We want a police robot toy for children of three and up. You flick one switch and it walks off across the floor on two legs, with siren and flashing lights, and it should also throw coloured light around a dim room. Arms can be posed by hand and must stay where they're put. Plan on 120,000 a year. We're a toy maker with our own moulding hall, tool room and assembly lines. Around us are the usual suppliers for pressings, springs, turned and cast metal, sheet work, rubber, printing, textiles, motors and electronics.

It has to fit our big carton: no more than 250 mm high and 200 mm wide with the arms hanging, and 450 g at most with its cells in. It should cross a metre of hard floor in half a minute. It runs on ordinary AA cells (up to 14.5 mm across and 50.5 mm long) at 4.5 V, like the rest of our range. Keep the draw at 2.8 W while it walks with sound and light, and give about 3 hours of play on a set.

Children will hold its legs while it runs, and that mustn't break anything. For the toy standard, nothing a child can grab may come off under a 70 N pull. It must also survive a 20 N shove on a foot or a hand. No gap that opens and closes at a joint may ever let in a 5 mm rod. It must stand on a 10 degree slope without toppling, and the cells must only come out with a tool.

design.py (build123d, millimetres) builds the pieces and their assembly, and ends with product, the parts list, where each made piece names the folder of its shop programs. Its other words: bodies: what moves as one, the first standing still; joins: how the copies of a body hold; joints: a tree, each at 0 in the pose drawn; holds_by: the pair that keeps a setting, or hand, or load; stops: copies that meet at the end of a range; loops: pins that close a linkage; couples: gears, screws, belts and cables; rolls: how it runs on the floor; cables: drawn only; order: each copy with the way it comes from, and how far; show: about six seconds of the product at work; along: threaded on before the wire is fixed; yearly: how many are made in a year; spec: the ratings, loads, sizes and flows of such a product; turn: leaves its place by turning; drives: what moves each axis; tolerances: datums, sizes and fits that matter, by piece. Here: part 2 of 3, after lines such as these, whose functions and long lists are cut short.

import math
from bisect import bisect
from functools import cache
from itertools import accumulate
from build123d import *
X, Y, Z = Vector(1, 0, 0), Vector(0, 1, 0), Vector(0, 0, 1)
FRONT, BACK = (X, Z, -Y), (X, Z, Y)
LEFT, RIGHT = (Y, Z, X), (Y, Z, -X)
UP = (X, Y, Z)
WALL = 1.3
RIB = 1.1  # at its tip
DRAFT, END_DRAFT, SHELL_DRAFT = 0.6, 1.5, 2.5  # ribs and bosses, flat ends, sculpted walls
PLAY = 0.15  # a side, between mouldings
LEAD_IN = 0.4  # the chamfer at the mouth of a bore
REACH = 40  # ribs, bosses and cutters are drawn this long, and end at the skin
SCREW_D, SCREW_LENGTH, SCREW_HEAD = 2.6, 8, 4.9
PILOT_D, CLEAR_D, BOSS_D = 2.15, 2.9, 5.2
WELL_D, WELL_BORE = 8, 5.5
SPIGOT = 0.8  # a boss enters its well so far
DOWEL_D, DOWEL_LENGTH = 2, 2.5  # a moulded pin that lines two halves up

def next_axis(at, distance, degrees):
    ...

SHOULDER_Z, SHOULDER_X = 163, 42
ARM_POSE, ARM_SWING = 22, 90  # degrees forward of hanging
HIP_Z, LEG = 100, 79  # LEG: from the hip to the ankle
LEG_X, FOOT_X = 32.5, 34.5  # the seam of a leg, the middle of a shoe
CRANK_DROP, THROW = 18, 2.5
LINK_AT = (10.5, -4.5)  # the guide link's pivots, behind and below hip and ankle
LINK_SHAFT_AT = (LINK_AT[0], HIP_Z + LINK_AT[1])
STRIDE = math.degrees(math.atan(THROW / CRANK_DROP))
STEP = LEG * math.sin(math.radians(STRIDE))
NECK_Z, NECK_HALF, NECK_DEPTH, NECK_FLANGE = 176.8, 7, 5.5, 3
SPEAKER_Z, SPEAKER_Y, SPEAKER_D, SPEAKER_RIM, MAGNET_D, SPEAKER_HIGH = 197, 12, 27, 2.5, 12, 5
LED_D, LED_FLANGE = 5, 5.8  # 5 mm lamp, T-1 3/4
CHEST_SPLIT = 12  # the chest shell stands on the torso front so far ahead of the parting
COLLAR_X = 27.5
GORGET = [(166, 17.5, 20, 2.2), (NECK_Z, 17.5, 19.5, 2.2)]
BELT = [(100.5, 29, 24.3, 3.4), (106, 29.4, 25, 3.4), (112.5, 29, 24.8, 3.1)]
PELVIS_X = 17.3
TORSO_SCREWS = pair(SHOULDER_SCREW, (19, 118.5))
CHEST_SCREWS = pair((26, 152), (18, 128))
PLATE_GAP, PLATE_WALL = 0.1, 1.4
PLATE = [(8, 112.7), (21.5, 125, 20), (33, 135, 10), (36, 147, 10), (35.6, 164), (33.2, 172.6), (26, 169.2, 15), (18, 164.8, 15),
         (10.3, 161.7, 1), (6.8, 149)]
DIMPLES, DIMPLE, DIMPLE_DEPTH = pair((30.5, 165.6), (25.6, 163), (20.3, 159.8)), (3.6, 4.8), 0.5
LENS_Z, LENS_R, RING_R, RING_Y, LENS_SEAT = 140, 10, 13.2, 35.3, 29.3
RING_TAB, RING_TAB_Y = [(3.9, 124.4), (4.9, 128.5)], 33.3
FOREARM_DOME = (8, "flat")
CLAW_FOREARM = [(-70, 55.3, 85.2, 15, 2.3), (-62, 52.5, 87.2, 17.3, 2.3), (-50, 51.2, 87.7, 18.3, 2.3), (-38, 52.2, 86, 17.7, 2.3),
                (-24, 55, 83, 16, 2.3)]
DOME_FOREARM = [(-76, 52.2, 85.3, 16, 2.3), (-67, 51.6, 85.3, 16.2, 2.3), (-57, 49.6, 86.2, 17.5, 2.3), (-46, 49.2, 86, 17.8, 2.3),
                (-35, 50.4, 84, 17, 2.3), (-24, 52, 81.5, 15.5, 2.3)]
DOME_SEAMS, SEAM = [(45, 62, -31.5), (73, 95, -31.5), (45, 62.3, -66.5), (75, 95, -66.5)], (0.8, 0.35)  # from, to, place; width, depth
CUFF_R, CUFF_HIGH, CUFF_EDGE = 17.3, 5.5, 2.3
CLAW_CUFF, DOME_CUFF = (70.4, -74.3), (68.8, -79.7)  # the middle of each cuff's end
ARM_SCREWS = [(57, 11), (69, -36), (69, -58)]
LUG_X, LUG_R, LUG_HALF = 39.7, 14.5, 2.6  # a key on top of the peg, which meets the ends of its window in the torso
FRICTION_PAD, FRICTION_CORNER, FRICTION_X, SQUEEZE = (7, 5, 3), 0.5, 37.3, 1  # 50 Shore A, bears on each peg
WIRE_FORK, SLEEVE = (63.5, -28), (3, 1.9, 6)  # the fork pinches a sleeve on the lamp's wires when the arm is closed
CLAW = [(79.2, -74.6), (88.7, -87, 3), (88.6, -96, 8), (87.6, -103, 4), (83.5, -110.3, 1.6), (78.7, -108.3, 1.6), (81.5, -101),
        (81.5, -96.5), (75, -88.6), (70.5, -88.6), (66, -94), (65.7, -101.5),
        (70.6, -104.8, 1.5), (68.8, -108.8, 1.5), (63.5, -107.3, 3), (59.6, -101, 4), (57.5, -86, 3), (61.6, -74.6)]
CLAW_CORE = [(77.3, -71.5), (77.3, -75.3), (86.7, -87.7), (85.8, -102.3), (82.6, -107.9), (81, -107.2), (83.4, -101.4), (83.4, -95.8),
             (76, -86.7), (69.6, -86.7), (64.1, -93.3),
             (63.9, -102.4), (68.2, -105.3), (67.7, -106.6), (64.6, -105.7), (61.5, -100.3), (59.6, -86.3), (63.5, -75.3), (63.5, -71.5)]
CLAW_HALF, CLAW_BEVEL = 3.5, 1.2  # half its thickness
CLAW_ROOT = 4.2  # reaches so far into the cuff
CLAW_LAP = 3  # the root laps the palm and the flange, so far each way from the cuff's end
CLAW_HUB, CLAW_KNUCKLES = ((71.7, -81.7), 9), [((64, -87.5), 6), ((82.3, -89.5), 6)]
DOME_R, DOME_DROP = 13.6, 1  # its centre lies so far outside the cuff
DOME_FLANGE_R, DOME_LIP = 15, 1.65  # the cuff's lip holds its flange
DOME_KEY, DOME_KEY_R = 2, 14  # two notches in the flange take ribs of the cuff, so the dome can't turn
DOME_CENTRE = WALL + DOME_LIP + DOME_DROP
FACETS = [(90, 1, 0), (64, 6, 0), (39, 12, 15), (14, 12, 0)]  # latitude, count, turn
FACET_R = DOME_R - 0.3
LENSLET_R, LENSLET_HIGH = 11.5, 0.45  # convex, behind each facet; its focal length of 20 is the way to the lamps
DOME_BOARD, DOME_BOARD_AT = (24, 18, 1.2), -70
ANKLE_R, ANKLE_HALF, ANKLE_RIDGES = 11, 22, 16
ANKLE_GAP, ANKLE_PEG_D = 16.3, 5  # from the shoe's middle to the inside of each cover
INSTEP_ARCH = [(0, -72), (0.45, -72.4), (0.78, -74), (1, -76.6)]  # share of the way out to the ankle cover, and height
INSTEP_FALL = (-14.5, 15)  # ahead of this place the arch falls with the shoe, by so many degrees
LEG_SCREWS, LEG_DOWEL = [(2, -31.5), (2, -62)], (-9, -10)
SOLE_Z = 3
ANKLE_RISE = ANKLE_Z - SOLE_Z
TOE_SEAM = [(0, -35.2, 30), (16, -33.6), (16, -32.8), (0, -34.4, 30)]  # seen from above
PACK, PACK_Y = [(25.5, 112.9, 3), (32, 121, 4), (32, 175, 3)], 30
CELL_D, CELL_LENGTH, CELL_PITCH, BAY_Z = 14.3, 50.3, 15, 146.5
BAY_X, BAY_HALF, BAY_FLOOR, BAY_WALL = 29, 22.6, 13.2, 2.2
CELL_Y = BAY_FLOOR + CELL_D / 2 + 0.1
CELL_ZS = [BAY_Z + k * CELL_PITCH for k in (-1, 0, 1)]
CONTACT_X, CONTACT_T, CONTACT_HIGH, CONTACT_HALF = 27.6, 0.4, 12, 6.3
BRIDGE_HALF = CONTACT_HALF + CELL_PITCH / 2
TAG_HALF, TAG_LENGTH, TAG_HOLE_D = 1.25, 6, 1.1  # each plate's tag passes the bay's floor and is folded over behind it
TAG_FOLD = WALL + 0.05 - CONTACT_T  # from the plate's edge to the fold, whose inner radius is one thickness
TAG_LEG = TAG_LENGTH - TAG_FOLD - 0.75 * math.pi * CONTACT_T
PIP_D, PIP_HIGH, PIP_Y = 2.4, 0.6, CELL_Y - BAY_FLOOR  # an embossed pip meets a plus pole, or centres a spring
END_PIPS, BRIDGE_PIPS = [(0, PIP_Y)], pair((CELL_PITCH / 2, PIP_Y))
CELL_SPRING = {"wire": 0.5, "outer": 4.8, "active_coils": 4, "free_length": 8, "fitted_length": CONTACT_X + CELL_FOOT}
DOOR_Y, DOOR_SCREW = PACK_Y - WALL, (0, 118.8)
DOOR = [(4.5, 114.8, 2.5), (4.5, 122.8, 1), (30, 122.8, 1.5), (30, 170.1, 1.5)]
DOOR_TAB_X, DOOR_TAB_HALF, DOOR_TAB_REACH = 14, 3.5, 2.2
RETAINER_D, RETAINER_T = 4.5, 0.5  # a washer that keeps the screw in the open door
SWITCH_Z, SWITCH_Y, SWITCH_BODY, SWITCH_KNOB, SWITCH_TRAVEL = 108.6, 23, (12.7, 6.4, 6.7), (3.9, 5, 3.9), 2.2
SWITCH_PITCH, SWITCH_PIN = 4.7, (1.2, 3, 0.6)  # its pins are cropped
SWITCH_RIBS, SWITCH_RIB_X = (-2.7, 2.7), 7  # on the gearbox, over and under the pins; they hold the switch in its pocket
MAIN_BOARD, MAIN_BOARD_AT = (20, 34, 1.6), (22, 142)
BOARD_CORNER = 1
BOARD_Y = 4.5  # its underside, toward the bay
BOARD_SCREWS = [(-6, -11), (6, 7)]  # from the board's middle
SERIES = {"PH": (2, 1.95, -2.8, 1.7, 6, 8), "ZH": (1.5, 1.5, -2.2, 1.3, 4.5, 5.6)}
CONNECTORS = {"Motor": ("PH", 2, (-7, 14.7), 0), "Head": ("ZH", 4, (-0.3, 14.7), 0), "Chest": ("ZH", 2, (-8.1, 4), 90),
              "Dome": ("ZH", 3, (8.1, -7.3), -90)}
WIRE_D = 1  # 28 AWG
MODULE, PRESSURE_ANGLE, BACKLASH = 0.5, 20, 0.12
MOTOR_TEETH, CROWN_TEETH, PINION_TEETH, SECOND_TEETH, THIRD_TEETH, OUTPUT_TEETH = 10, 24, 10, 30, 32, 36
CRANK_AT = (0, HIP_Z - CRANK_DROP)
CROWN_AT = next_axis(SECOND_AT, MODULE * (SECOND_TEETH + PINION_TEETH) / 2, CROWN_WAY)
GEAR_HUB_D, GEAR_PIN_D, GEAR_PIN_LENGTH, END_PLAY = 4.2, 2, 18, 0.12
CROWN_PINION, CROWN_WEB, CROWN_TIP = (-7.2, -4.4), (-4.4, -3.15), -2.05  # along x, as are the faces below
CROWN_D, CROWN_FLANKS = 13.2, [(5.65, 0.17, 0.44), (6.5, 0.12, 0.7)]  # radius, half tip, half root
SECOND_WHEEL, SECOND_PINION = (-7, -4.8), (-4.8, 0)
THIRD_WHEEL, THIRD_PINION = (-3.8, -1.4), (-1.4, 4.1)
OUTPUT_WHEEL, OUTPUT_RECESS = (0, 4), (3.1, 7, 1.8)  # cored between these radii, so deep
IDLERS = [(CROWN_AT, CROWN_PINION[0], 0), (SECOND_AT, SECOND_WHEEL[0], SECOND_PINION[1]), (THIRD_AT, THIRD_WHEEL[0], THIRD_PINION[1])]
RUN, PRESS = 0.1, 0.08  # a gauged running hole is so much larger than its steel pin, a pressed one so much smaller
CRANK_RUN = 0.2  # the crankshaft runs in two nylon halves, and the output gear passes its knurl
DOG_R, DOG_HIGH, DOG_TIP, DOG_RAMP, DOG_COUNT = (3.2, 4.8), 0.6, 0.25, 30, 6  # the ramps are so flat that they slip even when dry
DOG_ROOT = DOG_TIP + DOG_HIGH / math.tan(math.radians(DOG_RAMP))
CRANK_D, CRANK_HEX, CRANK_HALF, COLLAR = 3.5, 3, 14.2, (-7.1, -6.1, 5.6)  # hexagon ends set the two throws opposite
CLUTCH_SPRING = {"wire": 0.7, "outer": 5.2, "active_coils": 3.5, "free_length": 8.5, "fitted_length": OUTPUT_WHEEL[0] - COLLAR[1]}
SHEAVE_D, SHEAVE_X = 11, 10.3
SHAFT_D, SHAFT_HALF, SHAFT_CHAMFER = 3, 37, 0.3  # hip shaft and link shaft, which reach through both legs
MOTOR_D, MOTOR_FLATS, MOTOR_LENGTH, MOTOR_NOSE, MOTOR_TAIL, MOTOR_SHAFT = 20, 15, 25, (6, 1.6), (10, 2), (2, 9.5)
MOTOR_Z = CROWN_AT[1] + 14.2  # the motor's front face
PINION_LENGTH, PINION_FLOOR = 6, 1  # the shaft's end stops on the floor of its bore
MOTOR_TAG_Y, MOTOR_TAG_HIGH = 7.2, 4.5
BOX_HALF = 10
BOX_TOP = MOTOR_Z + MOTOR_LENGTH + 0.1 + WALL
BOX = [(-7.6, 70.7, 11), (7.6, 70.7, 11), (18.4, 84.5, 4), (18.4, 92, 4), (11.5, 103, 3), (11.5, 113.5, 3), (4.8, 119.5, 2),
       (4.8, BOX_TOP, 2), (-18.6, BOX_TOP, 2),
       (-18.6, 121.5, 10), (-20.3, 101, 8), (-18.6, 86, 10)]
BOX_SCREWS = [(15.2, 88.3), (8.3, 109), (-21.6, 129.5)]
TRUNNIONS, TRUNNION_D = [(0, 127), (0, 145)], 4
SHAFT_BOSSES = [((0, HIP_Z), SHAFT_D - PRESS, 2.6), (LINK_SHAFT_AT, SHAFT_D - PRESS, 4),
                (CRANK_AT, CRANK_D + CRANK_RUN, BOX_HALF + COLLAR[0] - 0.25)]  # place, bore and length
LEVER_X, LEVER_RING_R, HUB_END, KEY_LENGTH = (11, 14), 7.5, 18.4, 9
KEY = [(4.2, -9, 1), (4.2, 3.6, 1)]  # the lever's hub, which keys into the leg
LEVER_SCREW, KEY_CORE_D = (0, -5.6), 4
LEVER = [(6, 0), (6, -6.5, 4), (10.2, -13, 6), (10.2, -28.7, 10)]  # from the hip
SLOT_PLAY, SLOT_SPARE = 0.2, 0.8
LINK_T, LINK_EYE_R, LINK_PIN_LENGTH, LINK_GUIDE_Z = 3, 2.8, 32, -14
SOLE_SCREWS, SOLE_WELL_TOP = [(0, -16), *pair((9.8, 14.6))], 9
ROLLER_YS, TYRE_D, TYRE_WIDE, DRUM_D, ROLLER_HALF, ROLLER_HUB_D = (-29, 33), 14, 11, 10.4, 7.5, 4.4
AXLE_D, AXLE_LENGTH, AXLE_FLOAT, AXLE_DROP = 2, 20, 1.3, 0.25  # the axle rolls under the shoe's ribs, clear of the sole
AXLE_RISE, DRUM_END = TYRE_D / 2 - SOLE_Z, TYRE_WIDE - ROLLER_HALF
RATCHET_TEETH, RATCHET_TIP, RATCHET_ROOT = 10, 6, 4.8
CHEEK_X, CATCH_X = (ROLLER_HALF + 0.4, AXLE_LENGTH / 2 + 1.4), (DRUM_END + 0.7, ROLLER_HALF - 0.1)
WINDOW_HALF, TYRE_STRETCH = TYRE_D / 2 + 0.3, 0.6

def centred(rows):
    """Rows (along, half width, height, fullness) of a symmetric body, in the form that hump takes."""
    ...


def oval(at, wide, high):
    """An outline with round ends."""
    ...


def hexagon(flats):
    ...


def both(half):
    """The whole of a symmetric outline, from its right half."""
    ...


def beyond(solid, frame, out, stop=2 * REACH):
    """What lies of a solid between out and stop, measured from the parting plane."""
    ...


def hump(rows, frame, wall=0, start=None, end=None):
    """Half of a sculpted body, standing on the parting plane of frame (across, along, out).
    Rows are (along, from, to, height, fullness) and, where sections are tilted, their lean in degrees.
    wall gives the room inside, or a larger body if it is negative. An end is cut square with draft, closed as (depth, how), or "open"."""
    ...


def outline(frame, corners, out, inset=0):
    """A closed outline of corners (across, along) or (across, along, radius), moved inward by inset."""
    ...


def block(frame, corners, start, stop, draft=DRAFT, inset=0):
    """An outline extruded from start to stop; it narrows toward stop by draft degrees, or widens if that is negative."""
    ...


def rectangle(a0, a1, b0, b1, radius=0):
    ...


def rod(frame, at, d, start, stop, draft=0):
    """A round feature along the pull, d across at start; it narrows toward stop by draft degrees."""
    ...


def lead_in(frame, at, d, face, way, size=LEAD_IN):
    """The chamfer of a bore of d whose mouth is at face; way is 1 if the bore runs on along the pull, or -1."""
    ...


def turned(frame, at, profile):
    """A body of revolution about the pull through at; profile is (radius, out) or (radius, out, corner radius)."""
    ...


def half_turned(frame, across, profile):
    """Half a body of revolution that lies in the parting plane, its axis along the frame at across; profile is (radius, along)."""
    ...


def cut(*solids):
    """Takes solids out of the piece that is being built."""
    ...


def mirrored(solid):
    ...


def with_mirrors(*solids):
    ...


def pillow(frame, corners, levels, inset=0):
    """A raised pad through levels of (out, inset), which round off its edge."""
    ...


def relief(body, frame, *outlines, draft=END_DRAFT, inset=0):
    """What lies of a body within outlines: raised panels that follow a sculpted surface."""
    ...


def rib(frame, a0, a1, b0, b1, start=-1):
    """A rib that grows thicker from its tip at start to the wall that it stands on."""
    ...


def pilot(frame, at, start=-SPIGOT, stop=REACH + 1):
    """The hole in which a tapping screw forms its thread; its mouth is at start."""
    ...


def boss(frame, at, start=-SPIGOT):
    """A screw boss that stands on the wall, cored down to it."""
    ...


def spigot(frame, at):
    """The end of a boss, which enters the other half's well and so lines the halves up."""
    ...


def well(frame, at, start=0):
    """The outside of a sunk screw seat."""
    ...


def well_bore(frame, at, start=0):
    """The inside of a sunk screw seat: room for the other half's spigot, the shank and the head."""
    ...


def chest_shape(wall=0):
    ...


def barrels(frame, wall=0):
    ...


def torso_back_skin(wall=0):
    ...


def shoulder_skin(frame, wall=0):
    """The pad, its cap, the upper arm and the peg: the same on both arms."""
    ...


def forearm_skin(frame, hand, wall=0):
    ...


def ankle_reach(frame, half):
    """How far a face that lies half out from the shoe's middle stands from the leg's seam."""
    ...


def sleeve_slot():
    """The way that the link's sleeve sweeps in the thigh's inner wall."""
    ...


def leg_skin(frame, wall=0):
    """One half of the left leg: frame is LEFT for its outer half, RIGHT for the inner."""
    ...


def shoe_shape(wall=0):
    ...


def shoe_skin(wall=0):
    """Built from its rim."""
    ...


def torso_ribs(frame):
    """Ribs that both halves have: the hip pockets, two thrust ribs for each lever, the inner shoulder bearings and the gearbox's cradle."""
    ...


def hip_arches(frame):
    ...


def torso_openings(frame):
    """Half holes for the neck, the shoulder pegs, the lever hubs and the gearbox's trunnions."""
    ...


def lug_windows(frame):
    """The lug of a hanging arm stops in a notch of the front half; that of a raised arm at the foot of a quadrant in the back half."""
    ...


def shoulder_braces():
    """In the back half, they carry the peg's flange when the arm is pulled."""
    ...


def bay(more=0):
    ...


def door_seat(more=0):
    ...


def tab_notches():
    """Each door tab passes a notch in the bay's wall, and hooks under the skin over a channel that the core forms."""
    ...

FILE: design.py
def contact_slots():
    """At each end of the bay a comb holds two contact plates by their edges, against two pads."""
    face, slots = CONTACT_X + CONTACT_T, []
    for z, half in ((CELL_ZS[0], CONTACT_HALF), (BAY_Z + CELL_PITCH / 2, BRIDGE_HALF)):
        half += 0.1
        side = [(CONTACT_X - 2, half - 1.3), (CONTACT_X, half - 1.3), (CONTACT_X, half), (BAY_X + 0.1, half), (BAY_X + 0.1, half - 2.4),
                (face, half - 2.4), (face, half - 3.6), (BAY_X + 0.1, half - 3.6)]
        corners = [(x, z + dz) for x, dz in side] + [(x, z - dz) for x, dz in reversed(side)]
        slots.append(block(BACK, corners, BAY_FLOOR, BAY_FLOOR + CONTACT_HIGH + 1, -DRAFT))
    comb = block(BACK, rectangle(CONTACT_X - 1.1, BAY_X + 1, BAY_Z - BAY_HALF - 1, BAY_Z + BAY_HALF + 1), BAY_FLOOR - 0.5,
                 BAY_FLOOR + CONTACT_HIGH - 2) - slots
    tag_holes = [block(BACK, rectangle(CONTACT_X - 0.3, CONTACT_X + 0.9, z - TAG_HALF - 0.2, z + TAG_HALF + 0.2), BAY_FLOOR - 3,
                       BAY_FLOOR + 0.1, 0) for z in (CELL_ZS[0], BAY_Z + CELL_PITCH / 2)]
    opposite = Axis((0, 0, BAY_Z), Y)
    return [comb, comb.rotate(opposite, 180)], tag_holes + [hole.rotate(opposite, 180) for hole in tag_holes]


def link_shaft_slots():
    (y, z), r = LINK_SHAFT_AT, SHAFT_D / 2 + 0.2
    return with_mirrors(block(BACK, rectangle(LEVER_X[1] - 1, PELVIS_X + 2, z - r, z + r), y + r, -1, -SHELL_DRAFT))


def switch_roof():
    """It closes the top of the switch's pocket, between the belt and the pack."""
    half = SWITCH_BODY[0] / 2 + WALL
    return block(BACK, rectangle(-half, half, BELT[-1][0] - 1, PACK[0][1] + 1), SWITCH_Y - 2.4, SWITCH_Y + WALL)


def make_torso_back():
    (notches, channels), (combs, tag_holes) = tab_notches(), contact_slots()
    pocket, knob_slot = (rectangle(-wide / 2, wide / 2, SWITCH_Z - high / 2, SWITCH_Z + high / 2)
                         for wide, high in ((SWITCH_BODY[0], SWITCH_BODY[2]), (SWITCH_KNOB[0] + SWITCH_TRAVEL, SWITCH_KNOB[2])))
    with BuildPart() as torso:
        add(torso_back_skin())
        with BuildPart(mode=Mode.SUBTRACT):
            add(torso_back_skin(WALL))
            cut(*torso_ribs(BACK))
            cut(rib(BACK, -COLLAR_X - 1, COLLAR_X + 1, NECK_Z - WALL, NECK_Z),
                *with_mirrors(rib(BACK, COLLAR_X, COLLAR_X + WALL, NECK_Z - WALL - 0.2, 195)))  # the collar's floor and sides
            # Saddles for the pegs, across from the friction pads
            cut(*with_mirrors(rib(BACK, FRICTION_X - 1, LUG_X - 0.5, SHOULDER_Z - WALL / 2, SHOULDER_Z + WALL / 2)))
            cut(*shoulder_braces())
            cut(bay(BAY_WALL), door_seat(1.2), *(well(BACK, at) for at in TORSO_SCREWS))
            cut(rod(BACK, DOOR_SCREW, BOSS_D + 1, DOOR_Y - 8.5, REACH, -DRAFT), block(BACK, pocket, SWITCH_Y - 3, REACH, -DRAFT, -1.2))
            cut(*(boss(BACK, (MAIN_BOARD_AT[0] + x, MAIN_BOARD_AT[1] + z), BOARD_Y) for x, z in BOARD_SCREWS))
            add(channels)
        cut(bay(), door_seat(), *notches)
        add(combs + [block(BACK, rectangle(-18, 18, z - 1.3, z + 1.3), BAY_FLOOR - 0.5, BAY_FLOOR + 3.5, 9)
                     for z in (BAY_Z - CELL_PITCH / 2, BAY_Z + CELL_PITCH / 2)])
        cut(rod(BACK, DOOR_SCREW, RETAINER_D + 2 * PLAY, DOOR_Y - RETAINER_T, PACK_Y))
        cut(*tag_holes, pilot(BACK, DOOR_SCREW, DOOR_Y, DOOR_Y - 7.3), *(well_bore(BACK, at) for at in TORSO_SCREWS))
        cut(*hip_arches(BACK))
        cut(*torso_openings(BACK), *lug_windows(BACK), *link_shaft_slots())
        add(switch_roof())
        cut(block(BACK, pocket, SWITCH_Y, SWITCH_Y - 5, -DRAFT, -0.1))
        cut(block(BACK, knob_slot, SWITCH_Y - 1, PACK_Y - 2, 0, -0.2))
    return torso.part


def make_battery_door():
    top = DOOR[-1][1]
    with BuildPart() as door:
        add(block(BACK, both(DOOR), DOOR_Y, PACK_Y, 0))
        add(with_mirrors(block(BACK, rectangle(DOOR_TAB_X - DOOR_TAB_HALF, DOOR_TAB_X + DOOR_TAB_HALF, top - 3.5, top + DOOR_TAB_REACH),
                               DOOR_Y, DOOR_Y - 1.3, 0),
                         block(BACK, rectangle(CONTACT_X - 0.5, CONTACT_X + 0.7, BAY_Z - 20, BAY_Z + 18), DOOR_Y,
                               BAY_FLOOR + CONTACT_HIGH + 0.3),  # stiffens the door
                         # Bears on the cells
                         block(BACK, rectangle(9, 9 + RIB, BAY_Z - 20, BAY_Z + 18), DOOR_Y, CELL_Y + CELL_D / 2 + 0.2, 0)))
        add(turned(BACK, DOOR_SCREW, rectangle(SCREW_HEAD / 2 + 0.3, SCREW_HEAD / 2 + 1.4, PACK_Y - 0.5, PACK_Y + 2.2)))
        cut(rod(BACK, DOOR_SCREW, CLEAR_D, DOOR_Y - 1, PACK_Y + 1))
    return door.part


def chest_clearances():
    """What stands proud of the torso front, with play round it."""
    return [*barrels(FRONT, -PLAY), hump(centred(GORGET), FRONT, -PLAY)]


def make_chest_shell():
    middle = (0, LENS_Z)
    with BuildPart() as chest:
        add(chest_shape().intersect(block(FRONT, rectangle(-50, 50, BELT[-1][0] - 0.2, 190), CHEST_SPLIT, REACH, 0)))
        add(block(FRONT, both(RING_TAB), 26, RING_TAB_Y, 2))
        cut(chest_shape(WALL))
        add(turned(FRONT, middle, [(5, LENS_SEAT), (RING_R, LENS_SEAT), (RING_R - 0.1, RING_Y, 0.6), (5, RING_Y)]))
        cut(*chest_clearances())
        cut(rod(FRONT, middle, 2 * LENS_R + 0.2, LENS_SEAT - 1, REACH, -DRAFT),
            *(rod(FRONT, at, BOSS_D + 0.7, 0, REACH) for at in CHEST_SCREWS))
    return chest.part


def make_chest_plate():
    face = chest_shape(-PLATE_GAP - PLATE_WALL)
    with BuildPart() as plate:
        add(relief(face, FRONT, both(PLATE), draft=DRAFT, inset=-0.25))
        with BuildPart(mode=Mode.SUBTRACT):
            add(chest_shape(-PLATE_GAP))
            cut(*(boss(FRONT, at, CHEST_SPLIT) for at in CHEST_SCREWS))
        cut(*barrels(FRONT, -PLAY))
        cut(rod(FRONT, (0, LENS_Z), 2 * (RING_R + PLAY), 20, REACH), block(FRONT, both(RING_TAB), 20, REACH, 0, -PLAY))
        floor = chest_shape(DIMPLE_DEPTH - PLATE_GAP - PLATE_WALL)
        cut(*(block(FRONT, oval(at, *DIMPLE), CHEST_SPLIT + 2, REACH, -END_DRAFT) - floor for at in DIMPLES))
    return plate.part


def make_chest_lens():
    """Built from its seat; the lamp is glued into the tube at its back."""
    high, bore = RING_Y - LENS_SEAT + 0.8, LED_D / 2 + PLAY
    with BuildPart() as lens:
        with BuildSketch(Plane.XZ):
            with BuildLine():
                Polyline((0, high - 1), (bore - 0.04, high - 1.2), (bore + 0.04, -2), (bore + RIB + 0.1, -2),
                         (bore + RIB + 0.2, high - 1.4), (LENS_R - 1.6, high - 2), (LENS_R - 1.5, -1.2),
                         (LENS_R + 1.6, -1.2), (LENS_R + 1.6, 0), (LENS_R + 0.05, 0), (LENS_R - 0.05, high - 0.7))
                ThreePointArc((LENS_R - 0.05, high - 0.7), (LENS_R - 1.2, high), (LENS_R - 2.4, high - 0.6))
                TangentArc((0, high + 0.6), (LENS_R - 2.4, high - 0.6), tangent=(1, 0))
                Line((0, high + 0.6), (0, high - 1))
            make_face()
        revolve(axis=Axis.Z)
    return lens.part


# ---------------------------------------------------------------- Arms: built as left arms; the right one is mirrored

def cuff_opening(frame, hand):
    """The slot for the claw's root, or the groove for the dome's rim."""
    if hand == "claw":
        return block(frame, rectangle(CLAW[-1][0], CLAW[0][0], CLAW_CUFF[1] - 2, CLAW_CUFF[1] + 3), CLAW_HALF + 0.1, -1, -SHELL_DRAFT,
                     -0.05)
    (x, end), groove, mouth, throat = DOME_CUFF, DOME_FLANGE_R + 0.45, DOME_R + 0.3, DOME_R - 0.3
    low, high = end + DOME_LIP - 0.05, end + DOME_LIP + WALL + 0.05
    key = rib(frame, x - DOME_KEY / 2 + PLAY, x + DOME_KEY / 2 - PLAY, end, end + 8, DOME_KEY_R + PLAY)
    return half_turned(frame, x, [(0, end - 2), (mouth, end - 2), (mouth, low - PLAY), (groove, low), (groove, high), (throat, high + PLAY),
                                  (throat, end + 8), (0, end + 8)]) - key


def claw_room(frame, wall=WALL):
    """The inside of the claw's cuff, which opens into the forearm."""
    (x, end), wrist = CLAW_CUFF, CLAW_FOREARM[0][3] - 0.4 - wall
    top, edge = end + CUFF_HIGH - wall, CUFF_EDGE - wall
    return half_turned(frame, x, [(0, end + wall - 0.6), (CUFF_R - wall, end + wall + 0.2, edge), (CUFF_R - wall, top, edge),
                                  (wrist, top + 0.1), (wrist, end + 8), (0, end + 8)])


def arm_half(frame, hand):
    with BuildPart() as arm:
        add(shoulder_skin(frame))
        add(forearm_skin(frame, hand))
        if hand == "dome":
            floor, half = hump(DOME_FOREARM, frame, SEAM[1], end=FOREARM_DOME), SEAM[0] / 2
            cut(*(block(frame, rectangle(a, b, z - half, z + half), -1, 20, -DRAFT) - floor for a, b, z in DOME_SEAMS))
        with BuildPart(mode=Mode.SUBTRACT):
            add(shoulder_skin(frame, WALL))
            add(forearm_skin(frame, hand, WALL))
            if hand == "claw":
                add(claw_room(frame))
                x, z = CLAW_CUFF[0], CLAW_CUFF[1] + CLAW_ROOT + 0.2
                cut(*(rib(frame, x + a, x + b, z, z + RIB) for a, b in ((-20, -4), (4, 20))))  # back the claw's flange
            else:
                wide, deep, thick = DOME_BOARD
                for side in (1, -1):  # guides for the lamp board
                    edge, wall = (DOME_CUFF[0] + side * reach for reach in (wide / 2 - 1.5, 20))
                    cut(rib(frame, min(edge, wall), max(edge, wall), DOME_BOARD_AT - 1.3, DOME_BOARD_AT + thick + 1.3))
                x, z = WIRE_FORK
                cut(rib(frame, x - 2.6, x + 2.6, z - WALL / 2, z + WALL / 2))
                add(block(frame, rectangle(x - SLEEVE[1] / 2, x + SLEEVE[1] / 2, z - 2, z + 2), SLEEVE[0] / 2 - 0.1, -1, -1, 0.08))
                add(block(frame, rectangle(DOME_CUFF[0] - wide / 2, DOME_CUFF[0] + wide / 2, DOME_BOARD_AT, DOME_BOARD_AT + thick), 0,
                          deep / 2 + 0.1, DRAFT, -PLAY))
            cut(*((boss if frame is FRONT else well)(frame, at) for at in ARM_SCREWS))
        cut(cuff_opening(frame, hand))
        if frame is FRONT:
            add([spigot(frame, at) for at in ARM_SCREWS])
        else:
            cut(*(well_bore(frame, at) for at in ARM_SCREWS))
    return arm.part


def make_left_arm_front():
    return arm_half(FRONT, "dome")


def make_left_arm_back():
    return arm_half(BACK, "dome")


def make_right_arm_front():
    return mirrored(arm_half(FRONT, "claw"))


def make_right_arm_back():
    return mirrored(arm_half(BACK, "claw"))


def claw_core(more=0):
    return block(FRONT, CLAW_CORE, -CLAW_HALF - 1, CLAW_HALF - 1.8 + more, 1, -more)


def make_claw():
    (x, end), (hub_at, hub_d) = CLAW_CUFF, CLAW_HUB
    with BuildPart() as claw:
        add(pillow(FRONT, CLAW, [(-CLAW_HALF, 0), (CLAW_HALF - 1.5, 0.1), (CLAW_HALF, CLAW_BEVEL)]))
        # The root carries the face and its bevels on into the cuff, at the full wall
        add(pillow(FRONT, rectangle(CLAW[-1][0], CLAW[0][0], end - CLAW_LAP, end + CLAW_LAP),
                   [(-CLAW_HALF, 0), (CLAW_HALF - 1.5, 0.1), (CLAW_HALF - 0.1, CLAW_BEVEL)]))
        # Flange
        add(block(FRONT, rectangle(x - 11.5, x + 11.5, end + WALL + PLAY, end + CLAW_ROOT), -CLAW_HALF, CLAW_HALF - 0.2))
        add([rod(FRONT, hub_at, hub_d, 2, CLAW_HALF + 0.7, 10), *(rod(FRONT, at, d, 1, CLAW_HALF + 0.5, 5) for at, d in CLAW_KNUCKLES)])
        cut(rod(FRONT, hub_at, hub_d - 2.4, CLAW_HALF + 0.1, CLAW_HALF + 2, -15), claw_core())
        mirror(about=Plane.YZ, mode=Mode.REPLACE)
    return claw.part


def facet_normals():
    return [X.rotate(Axis.Y, -latitude).rotate(Axis.Z, turn + k * 360 / count) for latitude, count, turn in FACETS for k in range(count)]


def make_light_dome():
    """Built from its rim. Each facet and the lenslet behind it throw a spot of each lamp's colour."""
    reach = FACET_R - WALL - LENSLET_HIGH + LENSLET_R
    with BuildPart() as dome:
        with BuildSketch():
            Circle(DOME_R + 0.15)
        extrude(amount=DOME_CENTRE + DOME_R + 1, taper=1)
        for normal in facet_normals():
            split(bisect_by=Plane(Z * DOME_CENTRE + normal * FACET_R, z_dir=normal), keep=Keep.BOTTOM)
        with BuildSketch():
            Circle(DOME_FLANGE_R)
            with PolarLocations(DOME_FLANGE_R, 2, 90):
                Rectangle(2 * (DOME_FLANGE_R - DOME_KEY_R), DOME_KEY, mode=Mode.SUBTRACT)
        extrude(amount=WALL)
        with BuildPart(mode=Mode.SUBTRACT):
            add(dome_room())
            for normal in facet_normals():
                cut(Solid.make_sphere(LENSLET_R, Plane(Z * DOME_CENTRE + normal * reach, z_dir=-normal), 70, 90))
    return dome.part


def dome_room(wall=WALL):
    r = FACET_R - wall
    side, middle = (next_axis((0, DOME_CENTRE), r, degrees) for degrees in (3, 45))
    with BuildPart() as room:
        with BuildSketch(Plane.XZ):
            with BuildLine():
                ThreePointArc(side, middle, (0, DOME_CENTRE + r))
                Polyline((0, DOME_CENTRE + r), (0, -1), (r + 0.3, -1), side)
            make_face()
        revolve(axis=Axis.Z)
    return room.part


# ---------------------------------------------------------------- Legs: built as left legs; the right one is mirrored

def instep_arch(frame):
    """The shin's lower edge follows the shoe: through the whole stride the gap stays between 0.4 and 5."""
    reach, top = ankle_reach(frame, ANKLE_GAP), INSTEP_ARCH[0][1]
    corners = [(-1, -110), (-1, top)] + [(share * reach, z, 6) for share, z in INSTEP_ARCH[1:]] + [(reach, -110)]
    arch = block((frame[2], Z, Y), corners, -30, 30, 0)
    return arch & arch.rotate(Axis((0, INSTEP_FALL[0], top), X), INSTEP_FALL[1])


def key_socket(more=0):
    return block(RIGHT, both(KEY), LEG_X - HUB_END - KEY_LENGTH - more, REACH, -DRAFT, 0.07 - more)

def leg_half(frame):
    ankle, gap = (0, -LEG), ankle_reach(frame, ANKLE_GAP)
    guide = FOOT_X - LEG_X + LINK_T / 2 + 0.3 if frame is LEFT else -1
    with BuildPart() as leg:
        add(leg_skin(frame))
        with BuildPart(mode=Mode.SUBTRACT):
            add(leg_skin(frame, WALL))
            cut(rib(frame, LINK_AT[0] - 4, 20, LINK_GUIDE_Z, LINK_GUIDE_Z + RIB, guide))  # keeps the guide link on its shaft
            cut(*((boss if frame is LEFT else well)(frame, at) for at in LEG_SCREWS))
            cut(rod(frame, LEG_DOWEL, DOWEL_D + (1 if frame is LEFT else 2.2), -1, REACH, -DRAFT))
            cut(key_socket(WALL) if frame is RIGHT else rod(frame, (0, 0), BOSS_D, -1, REACH, -DRAFT))
        cut(instep_arch(frame))
        tip, floor = gap - 4, ankle_reach(frame, ANKLE_HALF) - WALL
        add(turned(frame, ankle, [(1.2, tip), (ANKLE_PEG_D / 2 - 0.4, tip), (ANKLE_PEG_D / 2 - 0.04, tip + 0.4),
                                  (ANKLE_PEG_D / 2, gap - 0.3), (3.3, gap - 0.3), (3.4, floor + 0.3), (1.1, floor + 0.3)]))
        if frame is LEFT:
            add([rod(frame, LEG_DOWEL, DOWEL_D, 0.5, -DOWEL_LENGTH, 1), *(spigot(frame, at) for at in LEG_SCREWS)])
            # The hip's outer bearing
            cut(rod(frame, (0, 0), SHAFT_D + RUN, -1, SHAFT_HALF + 0.4 - LEG_X), lead_in(frame, (0, 0), SHAFT_D + RUN, 0, 1, 0.5))
        else:
            cut(rod(frame, LEG_DOWEL, DOWEL_D + 0.12, -1, 10, DRAFT), *(well_bore(frame, at) for at in LEG_SCREWS))
            cut(key_socket(), rod(frame, (0, 0), SHAFT_D + 0.8, 0, REACH), rod(frame, LEVER_SCREW, CLEAR_D, 0, REACH))
            cut(block(frame, sleeve_slot(), 2, REACH, -DRAFT))
    return leg.part


@cache
def make_left_leg_outer():
    return leg_half(LEFT)


@cache
def make_left_leg_inner():
    return leg_half(RIGHT)


def make_right_leg_outer():
    return mirrored(make_left_leg_outer())


def make_right_leg_inner():
    return mirrored(make_left_leg_inner())


def lever_slot(more=0):
    return oval((0, -CRANK_DROP), SHEAVE_D + SLOT_PLAY + 2 * more, SHEAVE_D + SLOT_PLAY + 2 * (THROW + more) + SLOT_SPARE)


def make_leg_lever():  # the hip's inner bearing; the eccentric runs in its slot
    (x0, x1), thrust, end, bore = LEVER_X, BOX_HALF + 0.2, HUB_END + KEY_LENGTH, SHAFT_D + RUN
    with BuildPart() as lever:
        with BuildSketch(Plane.YZ.offset(x0)):
            add(Face(outline(UP, both(LEVER), 0)))
            Circle(LEVER_RING_R)
        extrude(amount=x1 - x0, dir=X)
        add([pillow(LEFT, both(KEY), [(x1, -0.05), (end - LEAD_IN, 0.09), (end, 0.09 + LEAD_IN)]),
             rod(LEFT, (0, 0), 2 * SHAFT_D, thrust, x0)])
        cut(pillow(LEFT, lever_slot(), [(x0 - 0.1, -0.1 - LEAD_IN), (x0 + LEAD_IN, 0), (x1 + 0.1, 0)]))
        cut(rod(LEFT, (0, 0), bore, 0, x1), lead_in(LEFT, (0, 0), bore, thrust, 1), rod(LEFT, (0, 0), bore + 0.3, x1, end + 1, -DRAFT))
        cut(pilot(LEFT, LEVER_SCREW, end, HUB_END), rod(LEFT, LEVER_SCREW, KEY_CORE_D, x0 - 1, HUB_END + 0.5, DRAFT))
    return lever.part


def make_guide_link():
    """With the leg it makes a parallelogram that keeps the sole level. Its sleeve shows in the closed thigh, and leads the shaft in."""
    face, mouth, bore = LINK_T / 2, FOOT_X - HUB_END, SHAFT_D + RUN
    with BuildPart() as link:
        with BuildSketch(Plane.YZ):
            with Locations((0, -LEG / 2)):
                SlotCenterToCenter(LEG, 2 * LINK_EYE_R, rotation=90)
            Circle(bore / 2, mode=Mode.SUBTRACT)
            with Locations((0, -LEG)):
                Circle((AXLE_D + RUN) / 2, mode=Mode.SUBTRACT)
        extrude(amount=face, both=True)
        add(turned(RIGHT, (0, 0), [(bore / 2, face), (LINK_EYE_R, face), (LINK_EYE_R - 0.15, mouth), (bore / 2 + 0.65, mouth),
                                   (bore / 2 + 0.15, mouth - 1)]))
        cut(lead_in(LEFT, (0, -LEG), AXLE_D + RUN, face, -1))
    return link.part


# ---------------------------------------------------------------- Feet: built from the shoe's rim

def ankle_pockets(more=0):
    """The ankle covers sink into both sides of the shoe."""
    r = ANKLE_R + 1.7 + more
    pocket = block(LEFT, [(-r, ANKLE_RISE - r, r - 0.3), (r, ANKLE_RISE - r, r - 0.3), (r + 0.5, REACH), (-r - 0.5, REACH)],
                   ANKLE_GAP - 0.5 - more, REACH, 0)
    return with_mirrors(pocket.rotate(Axis((ANKLE_GAP, 0, ANKLE_RISE), Y), -1))


def shoe_pin_holes():
    return [((0, ANKLE_RISE), ANKLE_PEG_D + 0.2), ((LINK_AT[0], ANKLE_RISE + LINK_AT[1]), AXLE_D + 0.05)]


def link_slot():
    return block(UP, rectangle(-LINK_T / 2, LINK_T / 2, LINK_AT[0] - LINK_EYE_R - 2.1, LINK_AT[0] + LINK_EYE_R + 1.6), 12, REACH, 0, -0.3)


def make_shoe():
    over_axle = AXLE_RISE + (AXLE_D + RUN) / 2
    with BuildPart() as shoe:
        add(shoe_skin())
        cut(block(UP, both(TOE_SEAM), 5, 25, -DRAFT) - shoe_shape(-0.15))
        cut(*ankle_pockets())
        with BuildPart(mode=Mode.SUBTRACT):
            add(shoe_skin(WALL))
            cut(*ankle_pockets(WALL))
            # Bear on the axles
            cut(*with_mirrors(*(rib(UP, CHEEK_X[0] + 0.3, CHEEK_X[0] + 1.8, y - 3, y + 3, over_axle) for y in ROLLER_YS)))
            cut(*(boss(UP, at, SOLE_WELL_TOP - SPIGOT) for at in SOLE_SCREWS))
        cut(link_slot(), *with_mirrors(*(rod(LEFT, at, d, 11.5, REACH) for at, d in shoe_pin_holes())))
    return shoe.part


def sole_wells():
    down = (X, Y, -Z)
    return [rod(UP, at, WELL_D + 0.2, 0.5, SOLE_WELL_TOP, DRAFT) for at in SOLE_SCREWS], [well_bore(down, at, -SOLE_WELL_TOP)
                                                                                          for at in SOLE_SCREWS]


def catch_span(y):
    """From the edge of a roller's window to the nose of the catch that overhangs it."""
    return y - AXLE_FLOAT - WINDOW_HALF, y - AXLE_FLOAT - RATCHET_ROOT - 0.15


def make_sole():
    r, (wells, bores) = (AXLE_D + RUN) / 2, sole_wells()
    with BuildPart() as sole:
        add(beyond(shoe_shape(WALL + PLAY), UP, -1, WALL))
        add(wells)
        for y in ROLLER_YS:
            cut(block(UP, rectangle(-CHEEK_X[0], CHEEK_X[0], y - WINDOW_HALF - AXLE_FLOAT, y + WINDOW_HALF), -1, 3, 0))
            add(with_mirrors(block(UP, rectangle(*CHEEK_X, y - 4, y + 3), WALL, AXLE_RISE + r, 1)))
            cut(block(UP, rectangle(-AXLE_LENGTH / 2 - 0.2, AXLE_LENGTH / 2 + 0.2, y - AXLE_FLOAT - AXLE_D / 2, y + AXLE_D / 2),
                      AXLE_RISE - r - AXLE_DROP, 10, 0))
            foot, nose = catch_span(y)
            catch = [(foot - 1.6, WALL), (foot, WALL), (foot + 0.5, AXLE_RISE + 0.1), (nose, AXLE_RISE + 0.1), (nose, AXLE_RISE + 0.9),
                     (nose - 1, AXLE_RISE + 1.6), (foot - 1.2, AXLE_RISE + 1.6)]
            # Stops the ratchet when the axle slides forward
            add(block(LEFT, catch, 0, REACH, 0) & block(UP, rectangle(*CATCH_X, foot - 3, y), 0, 10, 1))
        cut(*bores)
    return sole.part


def make_roller():
    pitch, r, nose = 360 / RATCHET_TEETH, DRUM_D / 2, 0.4 - ROLLER_HALF
    teeth = [next_axis((0, 0), r, 180 + k * pitch + turn) for k in range(RATCHET_TEETH)
             for r, turn in ((RATCHET_ROOT, 0), (RATCHET_TIP, 0), (RATCHET_TIP, 6), (RATCHET_ROOT, pitch - 10))]
    with BuildPart() as roller:
        add([block(LEFT, teeth, DRUM_END, ROLLER_HALF - 0.4),
             turned(LEFT, (0, 0), [(0, DRUM_END), (r, DRUM_END), (r - 0.1, nose + 0.8), (r - 0.6, nose), (0, nose)])])
        cut(rod(LEFT, (0, 0), DRUM_D - 2.8, DRUM_END - 0.6, -ROLLER_HALF, -DRAFT),
            rod(LEFT, (0, 0), 2 * (RATCHET_ROOT - WALL), DRUM_END + 0.7, ROLLER_HALF, -DRAFT))
        for end in (ROLLER_HALF, -ROLLER_HALF):
            add(rod(LEFT, (0, 0), ROLLER_HUB_D, DRUM_END, end, DRAFT))
        cut(*(rod(LEFT, (0, 0), AXLE_D + RUN, 0, end, -DRAFT) for end in (10, -10)))
    return roller.part


def make_tyre():  # stretched over the roller's drum
    with BuildPart() as tyre:
        with BuildSketch(Plane.YZ.offset(DRUM_END)):
            Circle(TYRE_D / 2)
        extrude(amount=0.4 - TYRE_WIDE)
        chamfer(tyre.edges().filter_by(GeomType.CIRCLE).sort_by(Axis.X)[0], 0.4)
        cut(rod(LEFT, (0, 0), DRUM_D - TYRE_STRETCH, -10, 10))
    return tyre.part


# ---------------------------------------------------------------- Gearbox

def gear_face(teeth):
    """An involute gear with a tooth on its +x axis."""
    pitch, angle = MODULE * teeth / 2, math.radians(PRESSURE_ANGLE)
    base, tip, root = pitch * math.cos(angle), pitch + MODULE, pitch - 1.25 * MODULE

    def half_angle(r):
        roll = math.acos(min(base / r, 1))
        return math.degrees((math.pi * MODULE - BACKLASH) / (4 * pitch) + math.tan(angle) - angle - math.tan(roll) + roll)

    edges = []
    for k in range(teeth):
        up, down, following = ([next_axis((0, 0), r, n * 360 / teeth + side * half_angle(r)) for r in (root, base, (base + tip) / 2, tip)]
                               for n, side in ((k, -1), (k, 1), (k + 1, -1)))
        edges += [Edge.make_line(*up[:2]), Edge.make_three_point_arc(*up[1:]), Edge.make_line(up[3], down[3]),
                  Edge.make_three_point_arc(*down[:0:-1]), Edge.make_line(down[1], down[0]), Edge.make_line(down[0], following[0])]
    return Face(Wire(edges))


def toothed(teeth, x0, x1):
    return Solid.extrude(Plane.YZ.offset(x0) * gear_face(teeth), X * (x1 - x0))


def meshed(phase, teeth, way, mate):
    """The angle at which a gear of mate teeth meshes with one that stands at phase; it lies toward way."""
    return way + 180 + 180 / mate - (phase - way) * teeth / mate


def make_motor_pinion():
    with BuildPart() as pinion:
        extrude(gear_face(MOTOR_TEETH), PINION_LENGTH, dir=Z)
        bore = MOTOR_SHAFT[0] - PRESS / 2
        cut(rod(UP, (0, 0), bore, PINION_FLOOR, PINION_LENGTH), lead_in(UP, (0, 0), bore, PINION_LENGTH, -1, 0.3))
    return pinion.part


def gear_bore(mouth):
    return rod(LEFT, (0, 0), GEAR_PIN_D + RUN, -10, 10), lead_in(LEFT, (0, 0), GEAR_PIN_D + RUN, mouth, -1, 0.3)


def make_crown_gear():
    back, root = CROWN_WEB
    sections = [outline((Z, X, Y), [(-foot, root), (foot, root), (tip, CROWN_TIP), (-tip, CROWN_TIP)], r) for r, tip, foot in CROWN_FLANKS]
    tooth = Solid.make_loft(sections, ruled=True)
    with BuildPart() as gear:
        add([toothed(PINION_TEETH, *CROWN_PINION), rod(LEFT, (0, 0), CROWN_D, back, root), rod(LEFT, (0, 0), GEAR_HUB_D, root, 0, DRAFT)])
        add([tooth.rotate(Axis.X, k * 360 / CROWN_TEETH) for k in range(CROWN_TEETH)])
        cut(*gear_bore(0))
    return gear.part


def compound_gear(teeth, wheel, pinion):
    with BuildPart() as gear:
        add([toothed(teeth, *wheel), toothed(PINION_TEETH, *pinion)])
        cut(*gear_bore(pinion[1]))
    return gear.part


def make_second_gear():
    return compound_gear(SECOND_TEETH, SECOND_WHEEL, SECOND_PINION)


def make_third_gear():
    return compound_gear(THIRD_TEETH, THIRD_WHEEL, THIRD_PINION)


def dogs(play=0):
    """The clutch's sloping teeth: they ride out of their notches when the legs are held."""
    face, (inner, outer) = OUTPUT_WHEEL[1], DOG_R
    section = [(-DOG_ROOT, face), (-DOG_TIP, face - DOG_HIGH), (DOG_TIP, face - DOG_HIGH), (DOG_ROOT, face), (DOG_ROOT, face + 0.5),
               (-DOG_ROOT, face + 0.5)]
    dog = block((Z, X, Y), section, inner - 4 * play, outer - 0.2 + 4 * play, 0, -play)
    return [dog.rotate(Axis.X, k * 360 / DOG_COUNT) for k in range(DOG_COUNT)]


def output_recess():
    (inner, outer, deep), face = OUTPUT_RECESS, OUTPUT_WHEEL[0]
    return turned(LEFT, (0, 0), [(inner - 0.1, face - 1), (outer + 0.1, face - 1), (outer, face + deep, 0.5), (inner, face + deep, 0.5)])


def make_output_gear():
    with BuildPart() as gear:
        add(toothed(OUTPUT_TEETH, *OUTPUT_WHEEL))
        bore = CRANK_D + CRANK_RUN
        cut(*dogs(0.03), output_recess(), rod(LEFT, (0, 0), bore, -10, 10), lead_in(LEFT, (0, 0), bore, OUTPUT_WHEEL[0], 1, 0.3))
    return gear.part


def make_clutch_hub():
    face = OUTPUT_WHEEL[1]
    with BuildPart() as hub:
        add([rod(LEFT, (0, 0), 2 * DOG_R[1], face, face + WALL), rod(LEFT, (0, 0), 2 * CRANK_D, face + WALL, -COLLAR[0], DRAFT), *dogs()])
        cut(rod(LEFT, (0, 0), CRANK_D - PRESS, -10, 10), lead_in(LEFT, (0, 0), CRANK_D - PRESS, face, 1, 0.3))
    return hub.part


def make_eccentric():
    with BuildPart() as sheave:
        with BuildSketch(Plane.YZ.offset(SHEAVE_X)):
            with Locations((THROW, 0)):
                Circle(SHEAVE_D / 2)
            with Locations((THROW, 0)), PolarLocations(3, 3, -75, 150, endpoint=True):
                Circle(1.2, mode=Mode.SUBTRACT)
        extrude(amount=CRANK_HALF - SHEAVE_X)
        cut(pillow(LEFT, hexagon(CRANK_HEX - PRESS), [(SHEAVE_X - 0.1, -0.4), (SHEAVE_X + 0.3, 0), (CRANK_HALF + 0.1, 0)]))
    return sheave.part


def steel_rod(d, length, edge=0.2):
    with BuildPart() as pin:
        Cylinder(d / 2, length, align=(Align.CENTER, Align.CENTER, Align.MIN))
        chamfer(pin.edges().filter_by(GeomType.CIRCLE), edge)
    return pin.part


def crankshaft_profile():
    r, (x0, x1, d) = CRANK_D / 2, COLLAR
    end = [(r, CRANK_HALF - 0.5), (r - 0.5, CRANK_HALF), (0, CRANK_HALF)]
    return [(radius, -x) for radius, x in reversed(end)] + [(r, x0), (d / 2, x0), (d / 2, x1), (r, x1)] + end


def make_crankshaft():  # the clutch hub is pressed over a knurl and the eccentrics over its hexagons; its collar seats the spring
    with BuildPart() as shaft:
        with BuildSketch(Plane.XZ):
            Polygon(*crankshaft_profile(), align=None)
        revolve(axis=Axis.Z)
        for side in (1, -1):
            with BuildSketch(Plane.XY.offset(side * SHEAVE_X)):
                Circle(CRANK_D)
                RegularPolygon(CRANK_HEX / 2, 6, major_radius=False, mode=Mode.SUBTRACT)
            extrude(amount=side * (CRANK_HALF - SHEAVE_X), mode=Mode.SUBTRACT)
    return shaft.part


def make_hip_shaft():
    return steel_rod(SHAFT_D, 2 * SHAFT_HALF, SHAFT_CHAMFER)


def make_link_shaft():
    return make_hip_shaft()


def coil(sizes):
    with BuildPart() as spring:
        with BuildSketch():
            Circle(sizes["outer"] / 2)
            Circle(sizes["outer"] / 2 - sizes["wire"], mode=Mode.SUBTRACT)
        extrude(amount=sizes["fitted_length"])
    return spring.part


def make_clutch_spring():
    return coil(CLUTCH_SPRING)


def gearbox_shape(frame, wall=0):
    return block(frame, BOX, 0, BOX_HALF - wall, inset=wall)


def motor_openings():
    """Half holes for the motor's nose and tail, and notches for its tags."""
    y = CROWN_AT[0]
    tags = [block(UP, rectangle(-1.4, 1.4, y + side * MOTOR_TAG_Y - 0.8, y + side * MOTOR_TAG_Y + 0.8), BOX_TOP - 2, BOX_TOP + 1, 0)
            for side in (1, -1)]
    return [rod(UP, (0, y), MOTOR_NOSE[0] + 0.1, MOTOR_Z - 3, MOTOR_Z + 1), rod(UP, (0, y), MOTOR_TAIL[0] + 0.1, BOX_TOP - 2, BOX_TOP + 1),
            *tags]


def gearbox_half(frame):
    y = CROWN_AT[0]
    thrust_faces = [(at, (left if frame is LEFT else -right) + END_PLAY) for at, right, left in IDLERS]
    with BuildPart() as box:
        add([gearbox_shape(frame), *(rod(frame, at, WELL_D, 0, BOX_HALF, DRAFT) for at in BOX_SCREWS)])
        add([rod(frame, at, TRUNNION_D, BOX_HALF - 1, BOX_HALF + 1.8) for at in TRUNNIONS])
        add([block(frame, rectangle(10.5, SWITCH_Y - SWITCH_BODY[1] - 0.1, SWITCH_Z + z - WALL / 2, SWITCH_Z + z + WALL / 2), 0,
                   SWITCH_RIB_X) for z in SWITCH_RIBS])
        with BuildPart(mode=Mode.SUBTRACT):
            add(gearbox_shape(frame, WALL))
            cut(*(rod(frame, at, GEAR_HUB_D, face, REACH, -DRAFT) for at, face in thrust_faces),
                *(rod(frame, at, d + 2 * WALL, BOX_HALF - long, REACH, -DRAFT) for at, d, long in SHAFT_BOSSES))
            cut(rib(frame, -20, 8, MOTOR_Z - 0.1 - RIB, MOTOR_Z - 0.1))  # carries the motor's nose
            cut(*(rib(frame, y - 5, y + 5, MOTOR_Z + z, MOTOR_Z + z + RIB, MOTOR_FLATS / 2 + 0.05) for z in (5, 19)))  # bear on its flats
            cut(*((boss if frame is LEFT else well)(frame, at) for at in BOX_SCREWS))
        cut(*(rod(frame, at, GEAR_PIN_D + 0.01, GEAR_PIN_LENGTH / 2 + 0.1, -1, -DRAFT) for at, _ in thrust_faces), *motor_openings())
        cut(*(lead_in(frame, at, GEAR_PIN_D + 0.1, face, 1) for at, face in thrust_faces))
        for at, d, long in SHAFT_BOSSES:
            cut(rod(frame, at, d, 5, 12), lead_in(frame, at, d, BOX_HALF - long, 1, 0.3))
            if at != CRANK_AT:
                cut(lead_in(frame, at, d, BOX_HALF, -1, 0.3))
        if frame is LEFT:
            add([spigot(frame, at) for at in BOX_SCREWS])
            cut(*(pilot(frame, at, stop=BOX_HALF - WALL) for at in BOX_SCREWS))
        else:
            cut(*(well_bore(frame, at) for at in BOX_SCREWS))
    return box.part


def make_gearbox_left():
    return gearbox_half(LEFT)


def make_gearbox_right():
    return gearbox_half(RIGHT)


# ---------------------------------------------------------------- Electrics

def contact_outline(half):
    """A contact plate in the flat, with its lower edge at y = 0."""
    return both([(TAG_HALF, -TAG_LENGTH), (TAG_HALF, 0, 0.2), (half, 0, 0.6), (half, CONTACT_HIGH, 0.6)])


def contact_blank(half, pips, wired):
    """As it is stamped and pushed into the bay."""
    with BuildPart() as plate:
        extrude(Face(outline(UP, contact_outline(half), 0)), CONTACT_T, dir=Z)
        for face, mode in ((0, Mode.ADD), (CONTACT_T, Mode.SUBTRACT)):
            add([rod(UP, at, PIP_D + 2 * PIP_HIGH, face, face - PIP_HIGH, 45) for at in pips], mode=mode)
        if wired:
            with Locations((0, TAG_HALF - TAG_LENGTH)):
                Hole(TAG_HOLE_D / 2)
    return plate.part


def contact_plate(half, pips, wired):
    """With its tag folded over behind the bay's floor."""
    t, under, tip = CONTACT_T, -TAG_FOLD - CONTACT_T, -CONTACT_T - TAG_LEG
    fold = [(0.1 - TAG_FOLD, 0), (under, 0, t), (under, tip), (under - t, tip), (under - t, t, 2 * t), (0.1 - TAG_FOLD, t)]
    with BuildPart() as plate:
        add(contact_blank(half, pips, False))
        split(bisect_by=Plane((0, -TAG_FOLD, 0), z_dir=Y))
        add(block(LEFT, fold, -TAG_HALF, TAG_HALF, 0))
        if wired:
            cut(rod(BACK, (0, tip + TAG_HALF), TAG_HOLE_D, under - 1, under + 0.5))
    return plate.part


def make_end_contact():
    return contact_plate(CONTACT_HALF, END_PIPS, True)


def make_bridge_contact():
    return contact_plate(BRIDGE_HALF, BRIDGE_PIPS, False)


def make_cell_spring():
    return coil(CELL_SPRING)


def bare_board(size, holes=()):
    with BuildPart() as board:
        with BuildSketch():
            RectangleRounded(size[0], size[1], BOARD_CORNER)
            for at in holes:
                with Locations(at):
                    Circle(CLEAR_D / 2, mode=Mode.SUBTRACT)
        extrude(amount=size[2])
    return board.part


def make_main_board():
    return bare_board(MAIN_BOARD, BOARD_SCREWS)


def make_dome_board():
    return bare_board(DOME_BOARD)


# ---------------------------------------------------------------- Bought parts

def make_screw():
    r, head = SCREW_D / 2, SCREW_HEAD / 2
    with BuildPart() as screw:
        add(turned(UP, (0, 0), [(0, -SCREW_LENGTH), (0.25, -SCREW_LENGTH), (r, 2.08 - SCREW_LENGTH), (r, 0), (head, 0), (head, 1.25),
                                (1.65, 2.16), (0, 2.16)]))
        with Locations((0, 0, 2.16)):
            Box(2.6, 0.6, 2, mode=Mode.SUBTRACT)
            Box(0.6, 2.6, 2, mode=Mode.SUBTRACT)
    return screw.part


def make_screw_retainer():  # as it sits on the thread, which has opened its bore
    return turned(UP, (0, 0), rectangle(SCREW_D / 2, RETAINER_D / 2, 0, RETAINER_T))


def make_cell():
    r = CELL_D / 2
    return turned(UP, (0, 0), [(0, 0), (r - 0.4, 0), (r, 0.5), (r, 48.6), (r - 0.4, 49.1), (2.55, 49.1), (2.55, CELL_LENGTH),
                               (0, CELL_LENGTH)])


def make_lamp():
    with BuildPart() as lamp:
        add(turned(UP, (0, 0), [(0, 0), (LED_FLANGE / 2, 0), (LED_FLANGE / 2, 1), (LED_D / 2, 1), (LED_D / 2, 8.6, 2.4), (0, 8.6)]))
        with Locations((1.25, 0, -2), (-1.25, 0, -2)):
            Box(0.5, 0.5, 4)
    return lamp.part


def make_motor():  # its shaft points along +z from the front face
    with BuildPart() as motor:
        with BuildSketch():
            Circle(MOTOR_D / 2)
            Rectangle(MOTOR_FLATS, MOTOR_D, mode=Mode.INTERSECT)
        extrude(amount=-MOTOR_LENGTH)
        add([rod(UP, (0, 0), MOTOR_NOSE[0], 0, MOTOR_NOSE[1]),
             rod(UP, (0, 0), MOTOR_TAIL[0], -MOTOR_LENGTH, -MOTOR_LENGTH - MOTOR_TAIL[1])])
        with Locations(*((0, side * MOTOR_TAG_Y, -MOTOR_LENGTH - MOTOR_TAG_HIGH / 2) for side in (1, -1))):
            Box(2, 0.4, MOTOR_TAG_HIGH)
        cut(rod(UP, (0, 0), MOTOR_SHAFT[0] + 0.04, 1 - MOTOR_LENGTH, 3))
    return motor.part


def make_motor_shaft():
    return rod(UP, (0, 0), MOTOR_SHAFT[0], 1.1 - MOTOR_LENGTH, MOTOR_SHAFT[1])


def make_motor_capacitor():  # its legs lie on the ends of the motor's tags
    with BuildPart() as capacitor:
        with Locations((0, 0, 0.25)):
            Box(0.5, 2 * MOTOR_TAG_Y + 1, 0.5)
        with Locations((0, 0, 0.8)):
            Cylinder(2.5, 2.2)
    return capacitor.part


def make_wire_sleeve():  # shrunk on two wires it is 3.3 by 2.3; drawn all along as the fork squeezes it
    wide, thick, long = SLEEVE
    with BuildPart() as sleeve:
        with BuildSketch():
            SlotOverall(wide, thick, rotation=90)
            SlotOverall(2.2 * WIRE_D, 1.1 * WIRE_D, rotation=90, mode=Mode.SUBTRACT)
        extrude(amount=long / 2, both=True)
    return sleeve.part


def make_speaker():  # its face is at z = 0, its magnet above
    with BuildPart() as speaker:
        add(turned(UP, (0, 0), [(0, 1), (SPEAKER_D / 2 - 1.8, 0.3), (SPEAKER_D / 2 - 1.8, 0), (SPEAKER_D / 2, 0),
                                (SPEAKER_D / 2, SPEAKER_RIM), (MAGNET_D / 2, SPEAKER_RIM + 0.5), (MAGNET_D / 2, SPEAKER_HIGH),
                                (0, SPEAKER_HIGH)]))
        with Locations((2.5, -10, SPEAKER_RIM + 0.3), (-2.5, -10, SPEAKER_RIM + 0.3)):
            Box(2, 2.5, 0.8)
    return speaker.part


def make_switch():  # its face is at y = 0, its pins toward -y
    wide, deep, high = SWITCH_BODY
    with BuildPart() as switch:
        with Locations((0, -deep / 2, 0)):
            Box(wide, deep, high)
        with Locations(*((k * SWITCH_PITCH, -deep - SWITCH_PIN[1] / 2, 0) for k in (-1, 0, 1))):
            Box(*SWITCH_PIN)
        Box(SWITCH_KNOB[0] + SWITCH_TRAVEL, 4, SWITCH_KNOB[2] + 0.1, mode=Mode.SUBTRACT)
    return switch.part


def make_switch_knob():
    with BuildPart() as knob:
        with Locations((0, SWITCH_KNOB[1] / 2 - 0.95, 0)):
            Box(SWITCH_KNOB[0], SWITCH_KNOB[1] + 2, SWITCH_KNOB[2])
    return knob.part


def plug_outline(name):
    """The plug's body with its key, from pin 1."""
    series, ways, *_ = CONNECTORS[name]
    pitch, end, front, back, *_ = SERIES[series]
    x0, x1, middle, wall = 0.5 - end, (ways - 1) * pitch + end - 0.5, (ways - 1) * pitch / 2, 0.5
    return [(x0, front + wall), (x1, front + wall), (x1, back - wall), (middle + 0.5, back - wall), (middle + 0.5, back),
            (middle - 0.5, back), (middle - 0.5, back - wall), (x0, back - wall)]


def connector_outline(name):
    series, ways, *_ = CONNECTORS[name]
    pitch, end, front, back, *_ = SERIES[series]
    return rectangle(-end, (ways - 1) * pitch + end, front, back)


def connector_socket(name):
    high = SERIES[CONNECTORS[name][0]][4]
    with BuildPart() as socket:
        add(block(UP, connector_outline(name), 0, high, 0))
        cut(block(UP, plug_outline(name), 1.5, high, 0))
    return socket.part


def connector_plug(name):
    high, top = SERIES[CONNECTORS[name][0]][4:]
    with BuildPart() as plug:
        add([block(UP, plug_outline(name), 1.5, top, 0), block(UP, connector_outline(name), top - 0.8, top, 0)])
    return plug.part


def make_motor_socket():
    return connector_socket("Motor")


def make_motor_plug():
    return connector_plug("Motor")


def make_head_socket():
    return connector_socket("Head")


def make_head_plug():
    return connector_plug("Head")


def make_chest_socket():
    return connector_socket("Chest")


def make_chest_plug():
    return connector_plug("Chest")


def make_dome_socket():
    return connector_socket("Dome")


def make_dome_plug():
    return connector_plug("Dome")


# ---------------------------------------------------------------- Places. Copy 1 of a pair is on the robot's left

SIDES = (1, -1)
# Where a piece's +z points
TO_FRONT, TO_BACK, TO_LEFT, TO_RIGHT, TO_FLOOR = Rot(90, 0, 0), Rot(-90, 0, 0), Rot(0, 90, 0), Rot(0, -90, 0), Rot(180, 0, 0)
ARM = Location((0, 0, SHOULDER_Z), (-ARM_POSE, 0, 0))
HIPS = {side: Location((0, 0, HIP_Z), (side * STRIDE, 0, 0)) for side in SIDES}
LEGS = {side: HIPS[side] * Pos(side * LEG_X, 0, 0) for side in SIDES}
FEET = {side: Pos(side * FOOT_X, side * STEP, SOLE_Z) for side in SIDES}
ROLLERS = [FEET[side] * Pos(0, y, AXLE_RISE) for side in SIDES for y in ROLLER_YS]
TURNED_ROUND = {1: Location(), -1: Rot(0, 0, 180)}
BAY_ENDS = {1: Location(), -1: Pos(0, 0, BAY_Z) * Rot(0, 180, 0) * Pos(0, 0, -BAY_Z)}
CELL_WAYS = (1, -1, 1)  # toward its plus pole
MOTOR_PLACE = Pos(0, CROWN_AT[0], MOTOR_Z) * TO_FLOOR
LENS_PLACE = Pos(0, -LENS_SEAT, LENS_Z) * TO_FRONT
